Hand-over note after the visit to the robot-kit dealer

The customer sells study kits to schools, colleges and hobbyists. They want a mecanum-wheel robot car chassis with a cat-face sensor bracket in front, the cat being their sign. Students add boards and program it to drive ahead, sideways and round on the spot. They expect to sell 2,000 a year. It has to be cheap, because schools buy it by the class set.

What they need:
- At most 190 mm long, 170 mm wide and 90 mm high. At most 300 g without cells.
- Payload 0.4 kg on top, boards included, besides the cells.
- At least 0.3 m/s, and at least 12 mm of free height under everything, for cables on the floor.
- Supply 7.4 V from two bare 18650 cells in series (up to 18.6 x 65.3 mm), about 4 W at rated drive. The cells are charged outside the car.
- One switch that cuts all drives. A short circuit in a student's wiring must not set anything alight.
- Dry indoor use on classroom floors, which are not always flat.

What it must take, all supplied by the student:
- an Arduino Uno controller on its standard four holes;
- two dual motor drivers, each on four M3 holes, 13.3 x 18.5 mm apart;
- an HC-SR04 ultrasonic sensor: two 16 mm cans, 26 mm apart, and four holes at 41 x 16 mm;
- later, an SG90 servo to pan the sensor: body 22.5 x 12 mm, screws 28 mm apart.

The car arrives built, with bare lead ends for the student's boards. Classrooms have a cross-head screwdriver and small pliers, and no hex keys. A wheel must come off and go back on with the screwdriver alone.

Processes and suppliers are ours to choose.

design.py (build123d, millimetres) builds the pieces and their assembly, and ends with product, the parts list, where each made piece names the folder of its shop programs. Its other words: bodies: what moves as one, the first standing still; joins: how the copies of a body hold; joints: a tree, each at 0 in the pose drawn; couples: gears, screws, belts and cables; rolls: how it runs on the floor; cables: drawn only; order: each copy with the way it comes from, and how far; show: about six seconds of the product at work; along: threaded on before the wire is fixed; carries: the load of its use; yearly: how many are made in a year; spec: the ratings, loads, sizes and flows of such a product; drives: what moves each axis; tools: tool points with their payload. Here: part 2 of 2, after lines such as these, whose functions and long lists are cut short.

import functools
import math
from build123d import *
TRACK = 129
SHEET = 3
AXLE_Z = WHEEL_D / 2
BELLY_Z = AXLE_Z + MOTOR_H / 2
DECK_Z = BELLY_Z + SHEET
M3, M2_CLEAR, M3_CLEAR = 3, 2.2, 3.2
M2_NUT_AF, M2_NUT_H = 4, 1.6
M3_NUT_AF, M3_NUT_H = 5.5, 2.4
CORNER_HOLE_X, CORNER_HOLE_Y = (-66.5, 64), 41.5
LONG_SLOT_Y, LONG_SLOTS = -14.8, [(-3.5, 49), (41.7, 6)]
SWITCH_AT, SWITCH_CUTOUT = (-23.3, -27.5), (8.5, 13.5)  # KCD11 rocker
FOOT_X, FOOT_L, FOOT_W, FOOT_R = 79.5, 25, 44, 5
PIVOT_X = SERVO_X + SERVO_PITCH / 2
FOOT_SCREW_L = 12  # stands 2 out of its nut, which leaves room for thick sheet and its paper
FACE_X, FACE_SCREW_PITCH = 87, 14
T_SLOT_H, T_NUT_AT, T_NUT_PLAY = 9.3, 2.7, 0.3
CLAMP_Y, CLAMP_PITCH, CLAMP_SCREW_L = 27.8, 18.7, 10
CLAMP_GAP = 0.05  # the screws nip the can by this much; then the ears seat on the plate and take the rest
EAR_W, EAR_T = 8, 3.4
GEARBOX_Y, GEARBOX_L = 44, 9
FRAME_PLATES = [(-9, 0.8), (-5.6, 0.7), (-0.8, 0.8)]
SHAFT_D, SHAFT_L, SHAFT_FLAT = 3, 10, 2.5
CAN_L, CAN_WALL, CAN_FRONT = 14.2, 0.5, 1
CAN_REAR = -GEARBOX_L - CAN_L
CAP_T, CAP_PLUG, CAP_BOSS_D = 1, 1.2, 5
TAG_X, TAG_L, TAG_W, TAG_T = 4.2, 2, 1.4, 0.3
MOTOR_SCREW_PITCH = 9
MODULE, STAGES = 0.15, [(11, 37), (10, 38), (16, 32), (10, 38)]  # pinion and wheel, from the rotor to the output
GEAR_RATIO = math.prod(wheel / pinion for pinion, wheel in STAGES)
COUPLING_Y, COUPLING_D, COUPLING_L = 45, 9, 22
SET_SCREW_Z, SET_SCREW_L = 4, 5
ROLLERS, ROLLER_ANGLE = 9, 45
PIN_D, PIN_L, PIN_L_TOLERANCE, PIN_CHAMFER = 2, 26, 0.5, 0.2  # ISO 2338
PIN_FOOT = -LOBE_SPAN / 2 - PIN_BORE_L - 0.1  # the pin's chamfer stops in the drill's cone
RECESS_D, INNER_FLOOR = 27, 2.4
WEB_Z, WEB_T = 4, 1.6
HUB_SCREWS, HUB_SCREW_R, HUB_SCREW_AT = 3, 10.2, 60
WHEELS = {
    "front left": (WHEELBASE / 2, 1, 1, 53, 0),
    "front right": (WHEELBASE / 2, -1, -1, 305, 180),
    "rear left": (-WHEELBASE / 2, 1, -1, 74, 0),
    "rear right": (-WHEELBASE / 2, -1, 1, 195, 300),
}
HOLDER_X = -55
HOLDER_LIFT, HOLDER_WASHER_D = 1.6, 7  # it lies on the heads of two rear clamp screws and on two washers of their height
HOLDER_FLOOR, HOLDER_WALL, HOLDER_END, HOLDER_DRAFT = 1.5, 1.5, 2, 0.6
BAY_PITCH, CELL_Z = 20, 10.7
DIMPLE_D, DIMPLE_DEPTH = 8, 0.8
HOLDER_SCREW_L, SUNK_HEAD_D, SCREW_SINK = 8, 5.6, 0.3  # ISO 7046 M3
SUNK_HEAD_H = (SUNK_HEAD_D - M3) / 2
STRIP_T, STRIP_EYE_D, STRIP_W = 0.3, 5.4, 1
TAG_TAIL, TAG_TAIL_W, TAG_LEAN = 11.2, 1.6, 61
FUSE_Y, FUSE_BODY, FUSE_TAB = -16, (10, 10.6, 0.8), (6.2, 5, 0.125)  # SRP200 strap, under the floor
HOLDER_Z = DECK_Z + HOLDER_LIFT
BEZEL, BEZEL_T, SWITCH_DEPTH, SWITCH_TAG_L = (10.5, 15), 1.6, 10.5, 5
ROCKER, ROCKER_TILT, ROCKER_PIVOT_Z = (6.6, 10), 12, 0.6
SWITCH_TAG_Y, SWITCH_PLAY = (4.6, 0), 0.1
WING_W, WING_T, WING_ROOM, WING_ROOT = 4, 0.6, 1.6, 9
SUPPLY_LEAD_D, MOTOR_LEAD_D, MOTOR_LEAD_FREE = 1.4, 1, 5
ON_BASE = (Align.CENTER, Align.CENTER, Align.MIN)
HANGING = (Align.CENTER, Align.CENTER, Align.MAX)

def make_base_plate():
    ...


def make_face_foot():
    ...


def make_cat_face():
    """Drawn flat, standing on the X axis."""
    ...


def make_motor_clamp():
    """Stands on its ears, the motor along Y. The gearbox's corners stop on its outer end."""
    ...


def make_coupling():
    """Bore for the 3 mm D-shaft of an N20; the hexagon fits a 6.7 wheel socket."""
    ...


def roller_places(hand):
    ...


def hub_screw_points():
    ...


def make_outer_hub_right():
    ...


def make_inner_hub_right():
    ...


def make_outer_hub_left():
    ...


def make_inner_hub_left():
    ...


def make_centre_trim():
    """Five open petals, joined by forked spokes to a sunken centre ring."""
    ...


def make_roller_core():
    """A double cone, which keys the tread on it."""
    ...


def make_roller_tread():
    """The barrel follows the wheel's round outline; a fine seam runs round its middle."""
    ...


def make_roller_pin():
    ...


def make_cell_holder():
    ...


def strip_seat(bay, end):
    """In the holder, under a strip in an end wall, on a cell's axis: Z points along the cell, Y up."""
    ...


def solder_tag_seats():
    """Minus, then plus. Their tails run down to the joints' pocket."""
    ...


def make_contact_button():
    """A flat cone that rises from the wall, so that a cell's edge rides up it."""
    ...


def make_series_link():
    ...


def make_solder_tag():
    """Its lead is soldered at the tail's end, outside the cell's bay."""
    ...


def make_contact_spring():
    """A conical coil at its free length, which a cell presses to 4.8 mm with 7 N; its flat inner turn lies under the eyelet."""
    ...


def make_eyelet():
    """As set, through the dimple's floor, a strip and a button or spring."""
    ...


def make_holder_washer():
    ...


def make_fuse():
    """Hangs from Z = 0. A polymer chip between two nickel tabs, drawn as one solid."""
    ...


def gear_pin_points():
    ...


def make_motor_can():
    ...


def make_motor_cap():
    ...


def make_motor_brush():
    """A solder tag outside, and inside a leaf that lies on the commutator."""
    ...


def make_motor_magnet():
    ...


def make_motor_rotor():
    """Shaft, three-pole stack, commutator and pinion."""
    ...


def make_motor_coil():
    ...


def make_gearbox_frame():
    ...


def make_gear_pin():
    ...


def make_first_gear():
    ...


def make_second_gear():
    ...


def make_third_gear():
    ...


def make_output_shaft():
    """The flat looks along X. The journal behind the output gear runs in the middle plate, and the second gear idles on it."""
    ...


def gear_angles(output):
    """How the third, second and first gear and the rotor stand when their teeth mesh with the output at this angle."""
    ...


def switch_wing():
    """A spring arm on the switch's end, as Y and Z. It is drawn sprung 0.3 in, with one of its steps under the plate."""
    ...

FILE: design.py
def make_switch_body():
    """The panel's face is at Z = 0."""
    width, length = (size - 2 * SWITCH_PLAY for size in SWITCH_CUTOUT)
    well = ROCKER[1] / 2 + 0.5
    with BuildPart() as body:
        Box(*BEZEL, BEZEL_T, align=ON_BASE)
        chamfer(body.edges().group_by(Axis.Z)[-1], 0.5)
        Box(width, length, SWITCH_DEPTH, align=HANGING)
        with Locations((0, 0, -WING_ROOT)), GridLocations(0, length, 1, 2):  # room for the wings to spring into
            Box(WING_W + 1, 2 * WING_ROOM, WING_ROOT - 2.2, align=ON_BASE, mode=Mode.SUBTRACT)
        with BuildSketch(Plane.YZ):
            Polygon(*switch_wing(), align=None)
            mirror(about=Plane.YZ)
        extrude(amount=WING_W / 2, both=True)
        with BuildSketch(Plane.YZ):
            Polygon((-well, BEZEL_T), (-well, -1.2), (1.4 - well, -2.6), (well - 1.4, -2.6), (well, -1.2), (well, BEZEL_T), align=None)
        extrude(amount=ROCKER[0] / 2 + 0.15, both=True, mode=Mode.SUBTRACT)
        with Locations((0, 0, ROCKER_PIVOT_Z)):
            Cylinder(0.65, ROCKER[0] + 1.3, rotation=(0, 90, 0), mode=Mode.SUBTRACT)
        with Locations(*[(0, y, -SWITCH_DEPTH) for y in SWITCH_TAG_Y]):
            Box(4.5, 2, 1, align=HANGING)
    return body.part


def make_switch_rocker():
    """Level, about its pivot."""
    end = ROCKER[1] / 2
    with BuildPart() as rocker:
        with BuildSketch(Plane.YZ):
            with BuildLine():
                top = ThreePointArc((-end, 2.6), (0, 2), (end, 2.6))
                Polyline(top @ 1, (end, -0.6), (end - 1, -2), (1 - end, -2), (-end, -0.6), top @ 0)
            make_face()
        extrude(amount=ROCKER[0] / 2, both=True)
        fillet(rocker.edges().filter_by(Axis.X).group_by(Axis.Z)[-1], 0.4)
        Cylinder(0.6, ROCKER[0] + 1.2, rotation=(0, 90, 0))
    return rocker.part


def make_switch_tag():
    with BuildPart() as tag:
        with BuildSketch(Plane.XZ) as flat:
            Rectangle(2.8, SWITCH_TAG_L, align=(Align.CENTER, Align.MAX))
            fillet(flat.vertices().group_by(Axis.Y)[0], 0.8)
            with Locations((0, 1.6 - SWITCH_TAG_L)):
                Circle(0.75, mode=Mode.SUBTRACT)
        extrude(amount=0.25, both=True)
    return tag.part


def cross_recess(top, width):
    with BuildPart() as recess:
        with BuildSketch(Plane.XY.offset(top)):
            Rectangle(width, width / 5)
            Rectangle(width / 5, width)
        extrude(amount=-width / 2)
        with Locations((0, 0, top)):
            Cone(width / 6, width / 2, width / 2, align=HANGING, mode=Mode.INTERSECT)
    return recess.part


def pan_screw(d, length, head_d, head_h, point=0.0):
    with BuildPart() as screw:
        with BuildSketch(Plane.XZ):
            with BuildLine():
                tip_r, tip_h = (d / 10, point) if point else (0.38 * d, 0.12 * d)
                side = Polyline((0.3 * head_d, head_h), (0, head_h), (0, -length), (tip_r, -length), (d / 2, tip_h - length), (d / 2, 0), (head_d / 2, 0), (head_d / 2, 0.4 * head_h))
                TangentArc(side @ 1, side @ 0, tangent=(0, 1))
            make_face()
        revolve(axis=Axis.Z)
        add(cross_recess(head_h, 0.56 * head_d), mode=Mode.SUBTRACT)
    return screw.part


def hex_nut(d, across, height):
    with BuildPart() as nut:
        Cylinder(across / math.sqrt(3), height, align=ON_BASE)
        chamfer(nut.edges().filter_by(GeomType.CIRCLE), 0.075 * across)
        with BuildSketch():
            RegularPolygon(across / 2, 6, major_radius=False)
        extrude(amount=height, mode=Mode.INTERSECT)
        Hole(d / 2)
    return nut.part


def make_clamp_screw():
    return pan_screw(2, CLAMP_SCREW_L, 4, 1.6)


def make_foot_screw():
    return pan_screw(2, FOOT_SCREW_L, 4, 1.6)


def make_face_screw():
    return pan_screw(3, 10, 5.6, 2.4)


def make_wheel_screw():
    return pan_screw(3, 8, 5.6, 2.4)


def make_set_screw():
    return pan_screw(3, SET_SCREW_L, 5.6, 2.4)


def make_hub_screw():
    return pan_screw(2.2, 6.5, 4.2, 1.8, point=1.8)


def make_gearbox_screw():
    return pan_screw(1.6, 1.8, 2.6, 0.8)


def make_holder_screw():
    with BuildPart() as screw:
        with BuildSketch(Plane.XZ):
            Polygon((0, 0), (0, -HOLDER_SCREW_L), (M3 / 2 - 0.3, -HOLDER_SCREW_L), (M3 / 2, 0.3 - HOLDER_SCREW_L), (M3 / 2, -SUNK_HEAD_H), (SUNK_HEAD_D / 2, 0), align=None)
        revolve(axis=Axis.Z)
        add(cross_recess(0, 3.2), mode=Mode.SUBTRACT)
    return screw.part


def make_m2_nut():
    return hex_nut(2, M2_NUT_AF, M2_NUT_H)


def make_m3_nut():
    return hex_nut(3, M3_NUT_AF, M3_NUT_H)


# ---------------------------------------------------------------- Places

def axle(x, side, y):
    """On a wheel's axis, y from the centreline: Z points outward, Y up."""
    return Plane((x, side * y, AXLE_Z), x_dir=(-side, 0, 0), z_dir=(0, side, 0)).location


MOTORS = [axle(x, side, GEARBOX_Y) for x, side, *_ in WHEELS.values()]
SHAFT_ANGLES = [phase + turn for *_, phase, turn in WHEELS.values()]
GEAR_ANGLES = [gear_angles(angle) for angle in SHAFT_ANGLES]
ROTORS = [motor * Rot(0, 0, angles[3]) for motor, angles in zip(MOTORS, GEAR_ANGLES)]
COUPLINGS = [axle(x, side, COUPLING_Y) * Rot(0, 0, phase + turn) for x, side, _, phase, turn in WHEELS.values()]
HUBS = [(axle(x, side, TRACK / 2) * Rot(0, 0, phase), hand) for x, side, hand, phase, _ in WHEELS.values()]
ROLLER_PLACES = [hub * place for hub, hand in HUBS for place in roller_places(hand)]
CLAMPS = [Plane((x, side * CLAMP_Y, BELLY_Z - CLAMP_GAP), x_dir=(-side, 0, 0), z_dir=(0, 0, -1)).location for x, side, *_ in WHEELS.values()]
CLAMP_SCREWS = [(x + way * CLAMP_PITCH / 2, side * CLAMP_Y) for x, side, *_ in WHEELS.values() for way in (1, -1)]
HOLDER_SCREWS = [(HOLDER_X + bay * BAY_PITCH / 2, 0) for bay in (1, -1)]
FACE_SCREWS = [(FACE_X, way * FACE_SCREW_PITCH / 2) for way in (1, -1)]
SPRING_SEATS, BUTTON_SEATS = [(1, 1), (-1, -1)], [(-1, 1), (1, -1)]  # bay and end: the left pair first
HOLDER = Pos(HOLDER_X, 0, HOLDER_Z)
SOLDER_TAGS = [HOLDER * seat for seat in solder_tag_seats()]
FUSE = HOLDER * Pos(0, FUSE_Y, 0)
SWITCH = Pos(*SWITCH_AT, DECK_Z)

if __name__ == "__main__":
    can, cap, brush, magnet, rotor, coil = make_motor_can(), make_motor_cap(), make_motor_brush(), make_motor_magnet(), make_motor_rotor(), make_motor_coil()
    frame, gear_pin, gearbox_screw, shaft = make_gearbox_frame(), make_gear_pin(), make_gearbox_screw(), make_output_shaft()
    first_gear, second_gear, third_gear = make_first_gear(), make_second_gear(), make_third_gear()
    clamp, coupling, trim = make_motor_clamp(), make_coupling(), make_centre_trim()
    inner_right, outer_right, inner_left, outer_left = make_inner_hub_right(), make_outer_hub_right(), make_inner_hub_left(), make_outer_hub_left()
    core, tread, pin = make_roller_core(), make_roller_tread(), make_roller_pin()
    spring, button, tag, eyelet, switch_tag = make_contact_spring(), make_contact_button(), make_solder_tag(), make_eyelet(), make_switch_tag()
    clamp_screw, m2_nut, m3_nut, face_screw = make_clamp_screw(), make_m2_nut(), make_m3_nut(), make_face_screw()
    holder_screw, set_screw, hub_screw, wheel_screw = make_holder_screw(), make_set_screw(), make_hub_screw(), make_wheel_screw()
    holder_washer = make_holder_washer()
    first_pin, third_pin = gear_pin_points()
    assembly = Compound(children=[
        Pos(0, 0, BELLY_Z) * make_base_plate(),  # Base plate-1
        Pos(FOOT_X, 0, DECK_Z) * make_face_foot(),  # Face foot-1
        Plane((FACE_X - SHEET / 2, 0, DECK_Z + SHEET), x_dir=(0, 1, 0), z_dir=(1, 0, 0)).location * make_cat_face(),  # Cat face-1
        *[Pos(x, y, DECK_Z) * Rot(180, 0, 0) * face_screw for x, y in FACE_SCREWS],  # Face screw
        *[Pos(x, y, DECK_Z + SHEET + T_NUT_AT) * m3_nut for x, y in FACE_SCREWS],  # Face nut
        Pos(PIVOT_X, 0, DECK_Z + SHEET) * m3_nut,  # Spacer nut-1
        Pos(PIVOT_X, 0, DECK_Z + SHEET + M3_NUT_H) * make_foot_screw(),  # Foot screw-1
        Pos(PIVOT_X, 0, BELLY_Z - M2_NUT_H) * m2_nut,  # Foot nut-1
        *[place * clamp for place in CLAMPS],  # Motor clamp
        *[Pos(x, y, DECK_Z) * clamp_screw for x, y in CLAMP_SCREWS],  # Clamp screw
        *[Pos(x, y, BELLY_Z - EAR_T) * Rot(0, 0, 30) * m2_nut for x, y in CLAMP_SCREWS],  # Clamp nut
        *[motor * can for motor in MOTORS],  # Motor can
        *[motor * cap for motor in MOTORS],  # Motor cap
        *[motor * Rot(0, 0, turn) * brush for motor in MOTORS for turn in (0, 180)],  # Motor brush
        *[motor * Rot(0, 0, turn) * magnet for motor in MOTORS for turn in (0, 180)],  # Motor magnet
        *[place * rotor for place in ROTORS],  # Motor rotor
        *[place * Rot(0, 0, turn) * coil for place in ROTORS for turn in (0, 120, 240)],  # Motor coil
        *[motor * frame for motor in MOTORS],  # Gearbox frame
        *[motor * Pos(way * MOTOR_SCREW_PITCH / 2, 0, sum(FRAME_PLATES[0])) * gearbox_screw for motor in MOTORS for way in (1, -1)],  # Gearbox screw
        *[motor * Pos(*at) * gear_pin for motor in MOTORS for at in (first_pin, third_pin)],  # Gear pin
        *[motor * Pos(*first_pin) * Rot(0, 0, angles[2]) * first_gear for motor, angles in zip(MOTORS, GEAR_ANGLES)],  # First gear
        *[motor * Rot(0, 0, angles[1]) * second_gear for motor, angles in zip(MOTORS, GEAR_ANGLES)],  # Second gear
        *[motor * Pos(*third_pin) * Rot(0, 0, angles[0]) * third_gear for motor, angles in zip(MOTORS, GEAR_ANGLES)],  # Third gear
        *[motor * Rot(0, 0, angle) * shaft for motor, angle in zip(MOTORS, SHAFT_ANGLES)],  # Output shaft
        *[place * coupling for place in COUPLINGS],  # Coupling
        *[place * Pos(SHAFT_FLAT - SHAFT_D / 2 + SET_SCREW_L, 0, SET_SCREW_Z) * Rot(0, 90, 0) * set_screw for place in COUPLINGS],  # Set screw
        *[hub * inner_right for hub, hand in HUBS if hand > 0],  # Inner hub right
        *[hub * outer_right for hub, hand in HUBS if hand > 0],  # Outer hub right
        *[hub * inner_left for hub, hand in HUBS if hand < 0],  # Inner hub left
        *[hub * outer_left for hub, hand in HUBS if hand < 0],  # Outer hub left
        *[hub * Pos(x, y, -INNER_FLOOR) * Rot(180, 0, 0) * hub_screw for hub, _ in HUBS for x, y in hub_screw_points()],  # Hub screw
        *[hub * trim for hub, _ in HUBS],  # Centre trim
        *[hub * Pos(0, 0, WEB_Z + WEB_T) * wheel_screw for hub, _ in HUBS],  # Wheel screw
        *[place * Pos(0, 0, PIN_FOOT) * pin for place in ROLLER_PLACES],  # Roller pin
        *[place * core for place in ROLLER_PLACES],  # Roller core
        *[place * tread for place in ROLLER_PLACES],  # Roller tread
        HOLDER * make_cell_holder(),  # Cell holder-1
        FUSE * make_fuse(),  # Fuse-1
        *[Pos(x, y, HOLDER_Z + HOLDER_FLOOR - SCREW_SINK) * holder_screw for x, y in HOLDER_SCREWS],  # Holder screw
        *[Pos(x, y, DECK_Z) * holder_washer for x, y in HOLDER_SCREWS],  # Holder washer
        *[Pos(x, y, BELLY_Z - M3_NUT_H) * m3_nut for x, y in HOLDER_SCREWS],  # Holder nut
        HOLDER * strip_seat(0, 1) * make_series_link(),  # Series link-1
        *[place * tag for place in SOLDER_TAGS],  # Solder tag
        *[HOLDER * strip_seat(*seat) * Pos(0, 0, STRIP_T) * spring for seat in SPRING_SEATS],  # Contact spring
        *[HOLDER * strip_seat(*seat) * Pos(0, 0, STRIP_T) * button for seat in BUTTON_SEATS],  # Contact button
        *[HOLDER * strip_seat(*seat) * Pos(0, 0, STRIP_T + DIMPLE_DEPTH - HOLDER_END) * eyelet for seat in SPRING_SEATS + BUTTON_SEATS],  # Eyelet
        SWITCH * make_switch_body(),  # Switch body-1
        SWITCH * Pos(0, 0, ROCKER_PIVOT_Z) * Rot(-ROCKER_TILT, 0, 0) * make_switch_rocker(),  # Switch rocker-1
        *[SWITCH * Pos(0, y, -SWITCH_DEPTH - 1) * switch_tag for y in SWITCH_TAG_Y],  # Switch tag
    ])


# ---------------------------------------------------------------- Product

GEARMOTOR = f"N20 gearmotor 6 V 150 rpm, {GEAR_RATIO:.0f}:1 spur gearbox"
ROCKER_SWITCH = "KCD11 rocker switch, on-off, 6 A at 12 V DC"  # the same switch is rated 6 A at 125 V and 3 A at 250 V AC
CELL_HOLDER = "open battery holder for two 18650 in series, with 22 AWG leads"
ACRYLIC = {"material": "acrylic", "finish": "#b8945f plastic", "inside": "black plastic"}  # black sheet with its brown masking paper left on
HUB = {"material": "ABS", "finish": "black plastic"}


def at(place, x=0.0, y=0.0, z=0.0):
    return [round(v, 4) for v in (place * Pos(x, y, z)).position]


def way(place, x=0.0, y=0.0, z=1.0):
    return [round(v, 6) for v in (place * Pos(x, y, z)).position - place.position]


def copies(piece, each, n):
    """The copies of a piece that belong to the nth wheel or drive."""
    return [f"{piece}-{each * (n - 1) + k + 1}" for k in range(each)]


def male(d, pitch, start, end):
    return {"male": True, "d": d, "pitch": pitch, "from": [0, 0, start], "to": [0, 0, end]}


def female(d, pitch, start, end):
    return {"male": False, "d": d, "pitch": pitch, "from": list(start), "to": list(end)}


def put(names, direction, travel):
    return {"put": [names] if isinstance(names, str) else names, "from": list(direction), "travel": travel}


def motor_part(material, finish, grams):
    return {"bought": GEARMOTOR, "material": material, "finish": finish, "grams": grams}


def holder_part(material, finish, grams):
    return {"bought": CELL_HOLDER, "material": material, "finish": finish, "grams": grams}


UP, DOWN = [0, 0, 1], [0, 0, -1]
bodies, joints, couples, joins, drives, tyres = {"chassis": ["Base plate-1"]}, [], [], [], [], []
drive_steps, coupling_steps, wheel_steps = [], [], []
for n, (name, (x, side, hand, *_)) in enumerate(WHEELS.items(), 1):
    motor, hub, out = MOTORS[n - 1], HUBS[n - 1][0], [0, side, 0]
    inward, handed = [0, -side, 0], f"{'right' if hand > 0 else 'left'}-{(n + 1) // 2}"
    inner, outer, wheel = f"Inner hub {handed}", f"Outer hub {handed}", f"{name} wheel"
    pins, cores, treads = (copies(piece, ROLLERS, n) for piece in ("Roller pin", "Roller core", "Roller tread"))

    # Rotor > first gear > second gear > third gear > output shaft > set screw > coupling > hexagon > hub > pins > rollers
    bodies[wheel] = [f"Output shaft-{n}", f"Coupling-{n}", f"Set screw-{n}", inner, outer, f"Centre trim-{n}", f"Wheel screw-{n}", *copies("Hub screw", HUB_SCREWS, n), *pins]
    joints.append({"name": wheel, "type": "hinge", "on": "chassis", "moves": wheel, "at": at(hub), "axis": [0, 1, 0]})
    driver, driver_copy = wheel, f"Output shaft-{n}"
    train = (("Third gear", gear_pin_points()[1]), ("Second gear", (0, 0)), ("First gear", gear_pin_points()[0]), ("Motor rotor", (0, 0)))
    for (piece, centre), (pinion_teeth, wheel_teeth) in zip(train, reversed(STAGES)):
        gear = f"{name} {piece.lower()}"
        bodies[gear] = [f"{piece}-{n}"] + (copies("Motor coil", 3, n) if piece == "Motor rotor" else [])
        joints.append({"name": gear, "type": "hinge", "on": "chassis", "moves": gear, "at": at(motor, *centre, -GEARBOX_L / 2), "axis": [0, 1, 0]})
        couples.append({"follows": gear, "drive": driver, "ratio": -wheel_teeth / pinion_teeth, "between": [f"{piece}-{n}", driver_copy], "unit": True})
        driver, driver_copy = gear, f"{piece}-{n}"
    drives.append({"joint": wheel, "by": [f"Motor can-{n}", f"Motor rotor-{n}"], "rated": 0.04, "peak": 0.11, "speed": 900})
    tyres.append([wheel, *treads])
    joins.append([f"Centre trim-{n}", outer, "snap"])

    pin_steps, roller_steps = [], []
    for k, (pin_copy, core_copy, tread_copy) in enumerate(zip(pins, cores, treads)):
        place, roller = ROLLER_PLACES[ROLLERS * (n - 1) + k], f"{name} roller {k + 1}"
        bodies[roller] = [core_copy, tread_copy]
        joints.append({"name": roller, "type": "hinge", "on": wheel, "moves": roller, "at": at(place), "axis": way(place)})
        joins += [[tread_copy, core_copy, "overmould"], [pin_copy, inner, "press"]]
        pin_steps.append(put(pin_copy, way(place), 30))
        roller_steps += [{"group": roller, "steps": [{"put": [core_copy]}, {"put": [tread_copy], "in_place": "poured"}]}, put(f"@{roller}", way(place), 30)]  # the tread is moulded on its core

    gearmotor = [copy for piece, each in (("Motor can", 1), ("Motor cap", 1), ("Motor brush", 2), ("Motor magnet", 2), ("Motor rotor", 1), ("Motor coil", 3), ("Gearbox frame", 1), ("Gearbox screw", 2),
                                          ("Gear pin", 2), ("First gear", 1), ("Second gear", 1), ("Third gear", 1), ("Output shaft", 1)) for copy in copies(piece, each, n)]
    drive_steps += [put(gearmotor, DOWN, 20), put(f"Motor clamp-{n}", DOWN, 20), put(copies("Clamp nut", 2, n), DOWN, 15), put(copies("Clamp screw", 2, n), UP, 15)]
    coupling_steps += [put(f"Coupling-{n}", out, 15), put(f"Set screw-{n}", way(COUPLINGS[n - 1], 1, 0, 0), 10)]
    wheel_steps += [{"group": wheel, "steps": [{"put": [inner]}, *pin_steps, *roller_steps, put(outer, out, 25), put(copies("Hub screw", HUB_SCREWS, n), inward, 20), put(f"Centre trim-{n}", out, 15)]},
                    put(f"@{wheel}", out, 25), put(f"Wheel screw-{n}", out, 20)]

bodies["rocker"] = ["Switch rocker-1"]  # the switch's own over-centre spring keeps it at either end
joints.append({"name": "switch", "type": "hinge", "on": "chassis", "moves": "rocker", "at": at(SWITCH, z=ROCKER_PIVOT_Z), "axis": [1, 0, 0], "range": [0, 2 * ROCKER_TILT],
               "holds_by": ["Switch rocker-1", "Switch body-1"]})
joins += [["Switch body-1", "Base plate-1", "snap"]]
holder_unit = ["Cell holder-1", "Series link-1", *[copy for piece, each in (("Solder tag", 2), ("Contact spring", 2), ("Contact button", 2), ("Eyelet", 4)) for copy in copies(piece, each, 1)]]
joins.append(["Fuse-1", "Cell holder-1", "glue"])  # on silicone


def lead(d, colour, *route):
    return {"d": d, "finish": f"{colour} plastic", "through": [["chassis", list(point), list(heading)] for point, heading in route]}


def by_holder(*route):
    return [(at(HOLDER, *point), heading) for point, heading in route]


def solder_tag_end(k):
    """In the pocket under the floor: 0 is the minus lead's joint, 1 the plus lead's."""
    return at(SOLDER_TAGS[k], TAG_TAIL, 0, STRIP_T + SUPPLY_LEAD_D / 2)


def fuse_tab(way):
    return at(FUSE, way * (FUSE_BODY[0] + FUSE_TAB[0]) / 2, 0, -FUSE_TAB[2] - SUPPLY_LEAD_D / 2)


def corner_hole(k):
    return (CORNER_HOLE_X[0], -CORNER_HOLE_Y + (1 - 2 * k) * SUPPLY_LEAD_D / 2, BELLY_Z + 1.4), DOWN


def supply_end(k, tip):
    """Up through the middle of the long slot, between the motor leads; the stripped end stands free above the deck."""
    rise_x = LONG_SLOTS[0][0] + 6 * k
    return [((rise_x - 10, LONG_SLOT_Y - 4, BELLY_Z - 8), (1, 0.4, 0.2)), ((rise_x, LONG_SLOT_Y, BELLY_Z + 1.5), UP), (tip, (0.1, -0.35, 1))]


def motor_lead(x, side, pole):
    """From a brush tag along the belly and up through the long slot, beside its driver."""
    ahead, tag_y = math.copysign(1, x), GEARBOX_Y + CAN_REAR - CAP_T - TAG_L + 1.2
    tag_x, z = x + ahead * (pole * TAG_X - TAG_T / 2 - MOTOR_LEAD_D / 2), AXLE_Z
    slot_end = LONG_SLOTS[0][0] + ahead * LONG_SLOTS[0][1] / 2
    start = ((tag_x, side * tag_y, z), (0, -side, 0))
    if side > 0:
        rise_x, run_y = slot_end - ahead * (9 - pole * 0.6), LONG_SLOT_Y
        route = [start, ((rise_x, run_y + 4, BELLY_Z - 3), (0, -1, 0))]
    else:
        rise_x, run_y = slot_end - ahead * 3, LONG_SLOT_Y + 0.3 + pole * 0.6
        along, bend = (-ahead, 0, 0), run_y + tag_y
        route = [start, ((tag_x - ahead * bend, run_y, z), along), ((rise_x + ahead * 5, run_y, z), along)]
    return [*route, ((rise_x, run_y, BELLY_Z + 1), UP), ((rise_x, run_y - 1.5, DECK_Z + MOTOR_LEAD_FREE), (0, -0.4, 1))]


# The red lead is cut and soldered to the rocker's two tags
SWITCH_EYES = [at(SWITCH, 0, y + side * (0.25 + SUPPLY_LEAD_D / 2), 0.6 - SWITCH_DEPTH - SWITCH_TAG_L) for y, side in zip(SWITCH_TAG_Y, (1, -1))]

# The kit is sold without cells and boards, so every lead ends free above the deck, where the buyer's two dual H-bridges and controller stand.
# Battery rail: two 18650 cells in series, 7.4 V (8.4 V full), 22 AWG (7 A). 0.64 A at rated load; 3.9 A when all four motors start or stall on full cells at full duty.
#   Plus: front button > solder tag > red lead > fuse > red lead > rocker (6 A, the only stop; it cuts all drives) > red lead > drivers.
#   The fuse holds 2 A for good and bears that peak for half a minute. In a short circuit it opens before the holder's steel springs overheat; the drivers have to limit a lasting stall.
#   Minus: rear spring > solder tag > black lead > drivers. The series link joins the two cells at the left end.
#   The bays take bare 65 mm cells, which are charged out of the holder; the buyer's controller has to stop at 6 V.
# Motors: 6 V (80% duty at 7.4 V), 0.16 A rated, 0.7 A stalled (1 A at 8.4 V), one H-bridge channel each, by a red and a black 26 AWG lead (2.2 A)
# There are no brakes, encoders, sensors or fans.
cables = [
    lead(SUPPLY_LEAD_D, "#d42a24", (solder_tag_end(1), (0, 0.7, -1)), *by_holder(((5, -31.6, -0.8), (0.6, 1, 0))), (fuse_tab(1), (0, 1, 0))),
    lead(SUPPLY_LEAD_D, "#d42a24", (fuse_tab(-1), (0, -1, 0)), *by_holder(((-7, -27, -0.8), (1, -1, 0)), ((1.2, -36.5, 0.4), (0, -1, 0.4)), ((-7.1, -43.2, 3.1), (-1, -0.1, -0.3))),
         corner_hole(1), ((-58, -42, 20.5), (1, 0.05, -0.4)), ((-42, -39, 17), (1, 0.3, -0.05)), (SWITCH_EYES[1], (1, 0.3, 0))),
    lead(SUPPLY_LEAD_D, "#d42a24", (SWITCH_EYES[0], (1, 0.05, 0.1)), *supply_end(1, (3, -17, 39.5))),
    lead(SUPPLY_LEAD_D, "black", (solder_tag_end(0), (1, 0.65, 0)), *by_holder(((-1.3, -38, 0.6), (0, -1, 0)), ((-7.7, -41.6, 1), (-1, 0.1, -0.1))),
         corner_hole(0), ((-58, -38, 19.5), (1, 0.4, -0.5)), ((-43, -29, 16.5), (1, 0.7, 0)), ((-23, -19.5, 17.5), (1, 0.05, 0.1)), *supply_end(0, (-2.5, -17.5, 44.5))),
    *[lead(MOTOR_LEAD_D, colour, *motor_lead(x, side, pole)) for x, side, *_ in WHEELS.values() for pole, colour in ((1, "#d42a24"), (-1, "black"))],
]

product = {
    "name": "Four-wheel mecanum robot chassis",
    "yearly": 2000,
    "pieces": {
        "Base plate": {"folder": "base_plate", **ACRYLIC},
        "Face foot": {"folder": "face_foot", **ACRYLIC},
        "Cat face": {"folder": "cat_face", **ACRYLIC},
        "Motor clamp": {"folder": "motor_clamp", "material": "ABS", "finish": "white plastic"},
        "Coupling": {"folder": "coupling", "material": "brass C360", "finish": "brass"},
        "Inner hub right": {"folder": "inner_hub_right", **HUB},
        "Outer hub right": {"folder": "outer_hub_right", **HUB},
        "Inner hub left": {"folder": "inner_hub_left", **HUB},
        "Outer hub left": {"folder": "outer_hub_left", **HUB},
        "Centre trim": {"folder": "centre_trim", "material": "ABS", "finish": "#d9dbdd paint"},
        "Roller core": {"folder": "roller_core", "material": "PA6", "finish": "black plastic"},
        "Roller tread": {"folder": "roller_tread", "material": "TPE", "finish": "black rubber"},
        "Cell holder": holder_part("ABS", "black plastic", 11),
        "Contact button": holder_part("brass", "nickel", 0.25),
        "Series link": holder_part("brass", "nickel", 0.1),
        "Solder tag": holder_part("brass", "nickel", 0.07),
        "Contact spring": holder_part("spring steel", "nickel", 0.3),
        "Eyelet": holder_part("brass", "brass", 0.1),
        "Motor can": {**motor_part("steel", "zinc steel", 2.6), "threads": [female(1.6, 0.35, (x, 0, -GEARBOX_L), (x, 0, -GEARBOX_L - CAN_FRONT)) for x in (MOTOR_SCREW_PITCH / 2, -MOTOR_SCREW_PITCH / 2)]},
        "Motor cap": motor_part("PA6", "black plastic", 0.2),
        "Motor brush": motor_part("phosphor bronze", "nickel", 0.02),
        "Motor magnet": motor_part("ferrite", "dark grey paint", 0.4),
        "Motor rotor": motor_part("steel", "steel", 1.3),
        "Motor coil": motor_part("copper", "copper", 0.2),
        "Gearbox frame": motor_part("brass", "brass", 2.6),
        "Gearbox screw": {**motor_part("steel", "zinc steel", 0.05), "threads": [male(1.6, 0.35, 0, -1.8)]},
        "Gear pin": motor_part("steel", "steel", 0.04),
        "First gear": motor_part("steel", "steel", 0.17),
        "Second gear": motor_part("steel", "steel", 0.15),
        "Third gear": motor_part("steel", "steel", 0.2),
        "Output shaft": motor_part("steel", "steel", 0.85),
        "Switch body": {"bought": ROCKER_SWITCH, "material": "PA6", "finish": "black plastic", "grams": 1.3},
        "Switch rocker": {"bought": ROCKER_SWITCH, "material": "PA6", "finish": "#d42a24 plastic", "grams": 0.3},
        "Switch tag": {"bought": ROCKER_SWITCH, "material": "brass", "finish": "nickel", "grams": 0.05},
        "Fuse": {"bought": "resettable PTC strap fuse SRP200, 2 A hold, 4.4 A trip, 30 V", "material": "nickel", "finish": "nickel", "grams": 0.4},  # polymer between nickel foils
        "Roller pin": {"bought": f"ISO2338 {PIN_D}x{PIN_L}"},
        "Face screw": {"bought": "ISO7045 M3x10"},
        "Face nut": {"bought": "ISO4032 M3"},
        "Spacer nut": {"bought": "ISO4032 M3"},  # a thick washer under the M2 foot screw; its thread is idle
        "Foot screw": {"bought": f"ISO7045 M2x{FOOT_SCREW_L}"},
        "Foot nut": {"bought": "ISO4032 M2"},
        "Clamp screw": {"bought": f"ISO7045 M2x{CLAMP_SCREW_L}"},
        "Clamp nut": {"bought": "ISO4032 M2"},
        "Set screw": {"bought": f"ISO7045 M3x{SET_SCREW_L}"},  # with a nylon locking patch
        "Hub screw": {"bought": "TAPPING 2.2x6.5"},
        "Wheel screw": {"bought": "ISO7045 M3x8"},  # with a nylon locking patch
        "Holder screw": {"bought": f"countersunk cross-recess screw ISO 7046, M3 x {HOLDER_SCREW_L}", "material": "steel", "finish": "zinc steel", "grams": 0.45,
                         "threads": [male(M3, 0.5, -SUNK_HEAD_H, -HOLDER_SCREW_L)]},
        "Holder washer": {"bought": f"nylon washer {M3_CLEAR} x {HOLDER_WASHER_D} x {HOLDER_LIFT}", "material": "PA6", "finish": "black plastic", "grams": 0.06},
        "Holder nut": {"bought": "ISO4032 M3"},
    },
    "bodies": bodies,
    "joins": joins,
    "joints": joints,
    "couples": couples,
    "drives": drives,
    "rolls": {"along": [1, 0, 0], "wheels": tyres},  # it also moves sideways and spins when its wheels turn against each other
    "tools": [{"on": "Base plate-1", "at": [0, 0, DECK_Z], "payload_kg": 0.4}],
    "carries": [{"on": ["Base plate-1"], "newtons": 4}, {"on": ["Cell holder-1"], "newtons": 0.9}],  # payload and two cells
    "cables": cables,
    "order": [
        {"put": ["Base plate-1"]},
        put(["Switch body-1", "Switch rocker-1", "Switch tag-1", "Switch tag-2"], UP, 25),
        *drive_steps,
        {"group": "holder", "steps": [{"put": holder_unit}, put("Fuse-1", DOWN, 10)]},
        put(["Holder washer-1", "Holder washer-2"], UP, 10), put("@holder", UP, 20), put(["Holder screw-1", "Holder screw-2"], UP, 30), put(["Holder nut-1", "Holder nut-2"], DOWN, 10),
        {"group": "bracket", "steps": [{"put": ["Face foot-1"]}, put("Cat face-1", UP, 10), put(["Face nut-1", "Face nut-2"], [1, 0, 0], 10), put(["Face screw-1", "Face screw-2"], DOWN, 15)]},
        put("@bracket", UP, 15), put("Spacer nut-1", UP, 10), put("Foot screw-1", UP, 15), put("Foot nut-1", DOWN, 10),
        *coupling_steps,
        *wheel_steps,
    ],
    "show": [{"move": {"switch": 2 * ROCKER_TILT}, "seconds": 0.5}, {"move": {"roll": 160}, "seconds": 2}, {"move": {"roll": -40}, "seconds": 2.2}, {"move": {"roll": 0}, "seconds": 0.8},
             {"move": {"switch": 0}, "seconds": 0.5}],
    "spec": {"grams": 260, "size": [168, 153, 73], "volts": 7.4, "watts": 4},
}
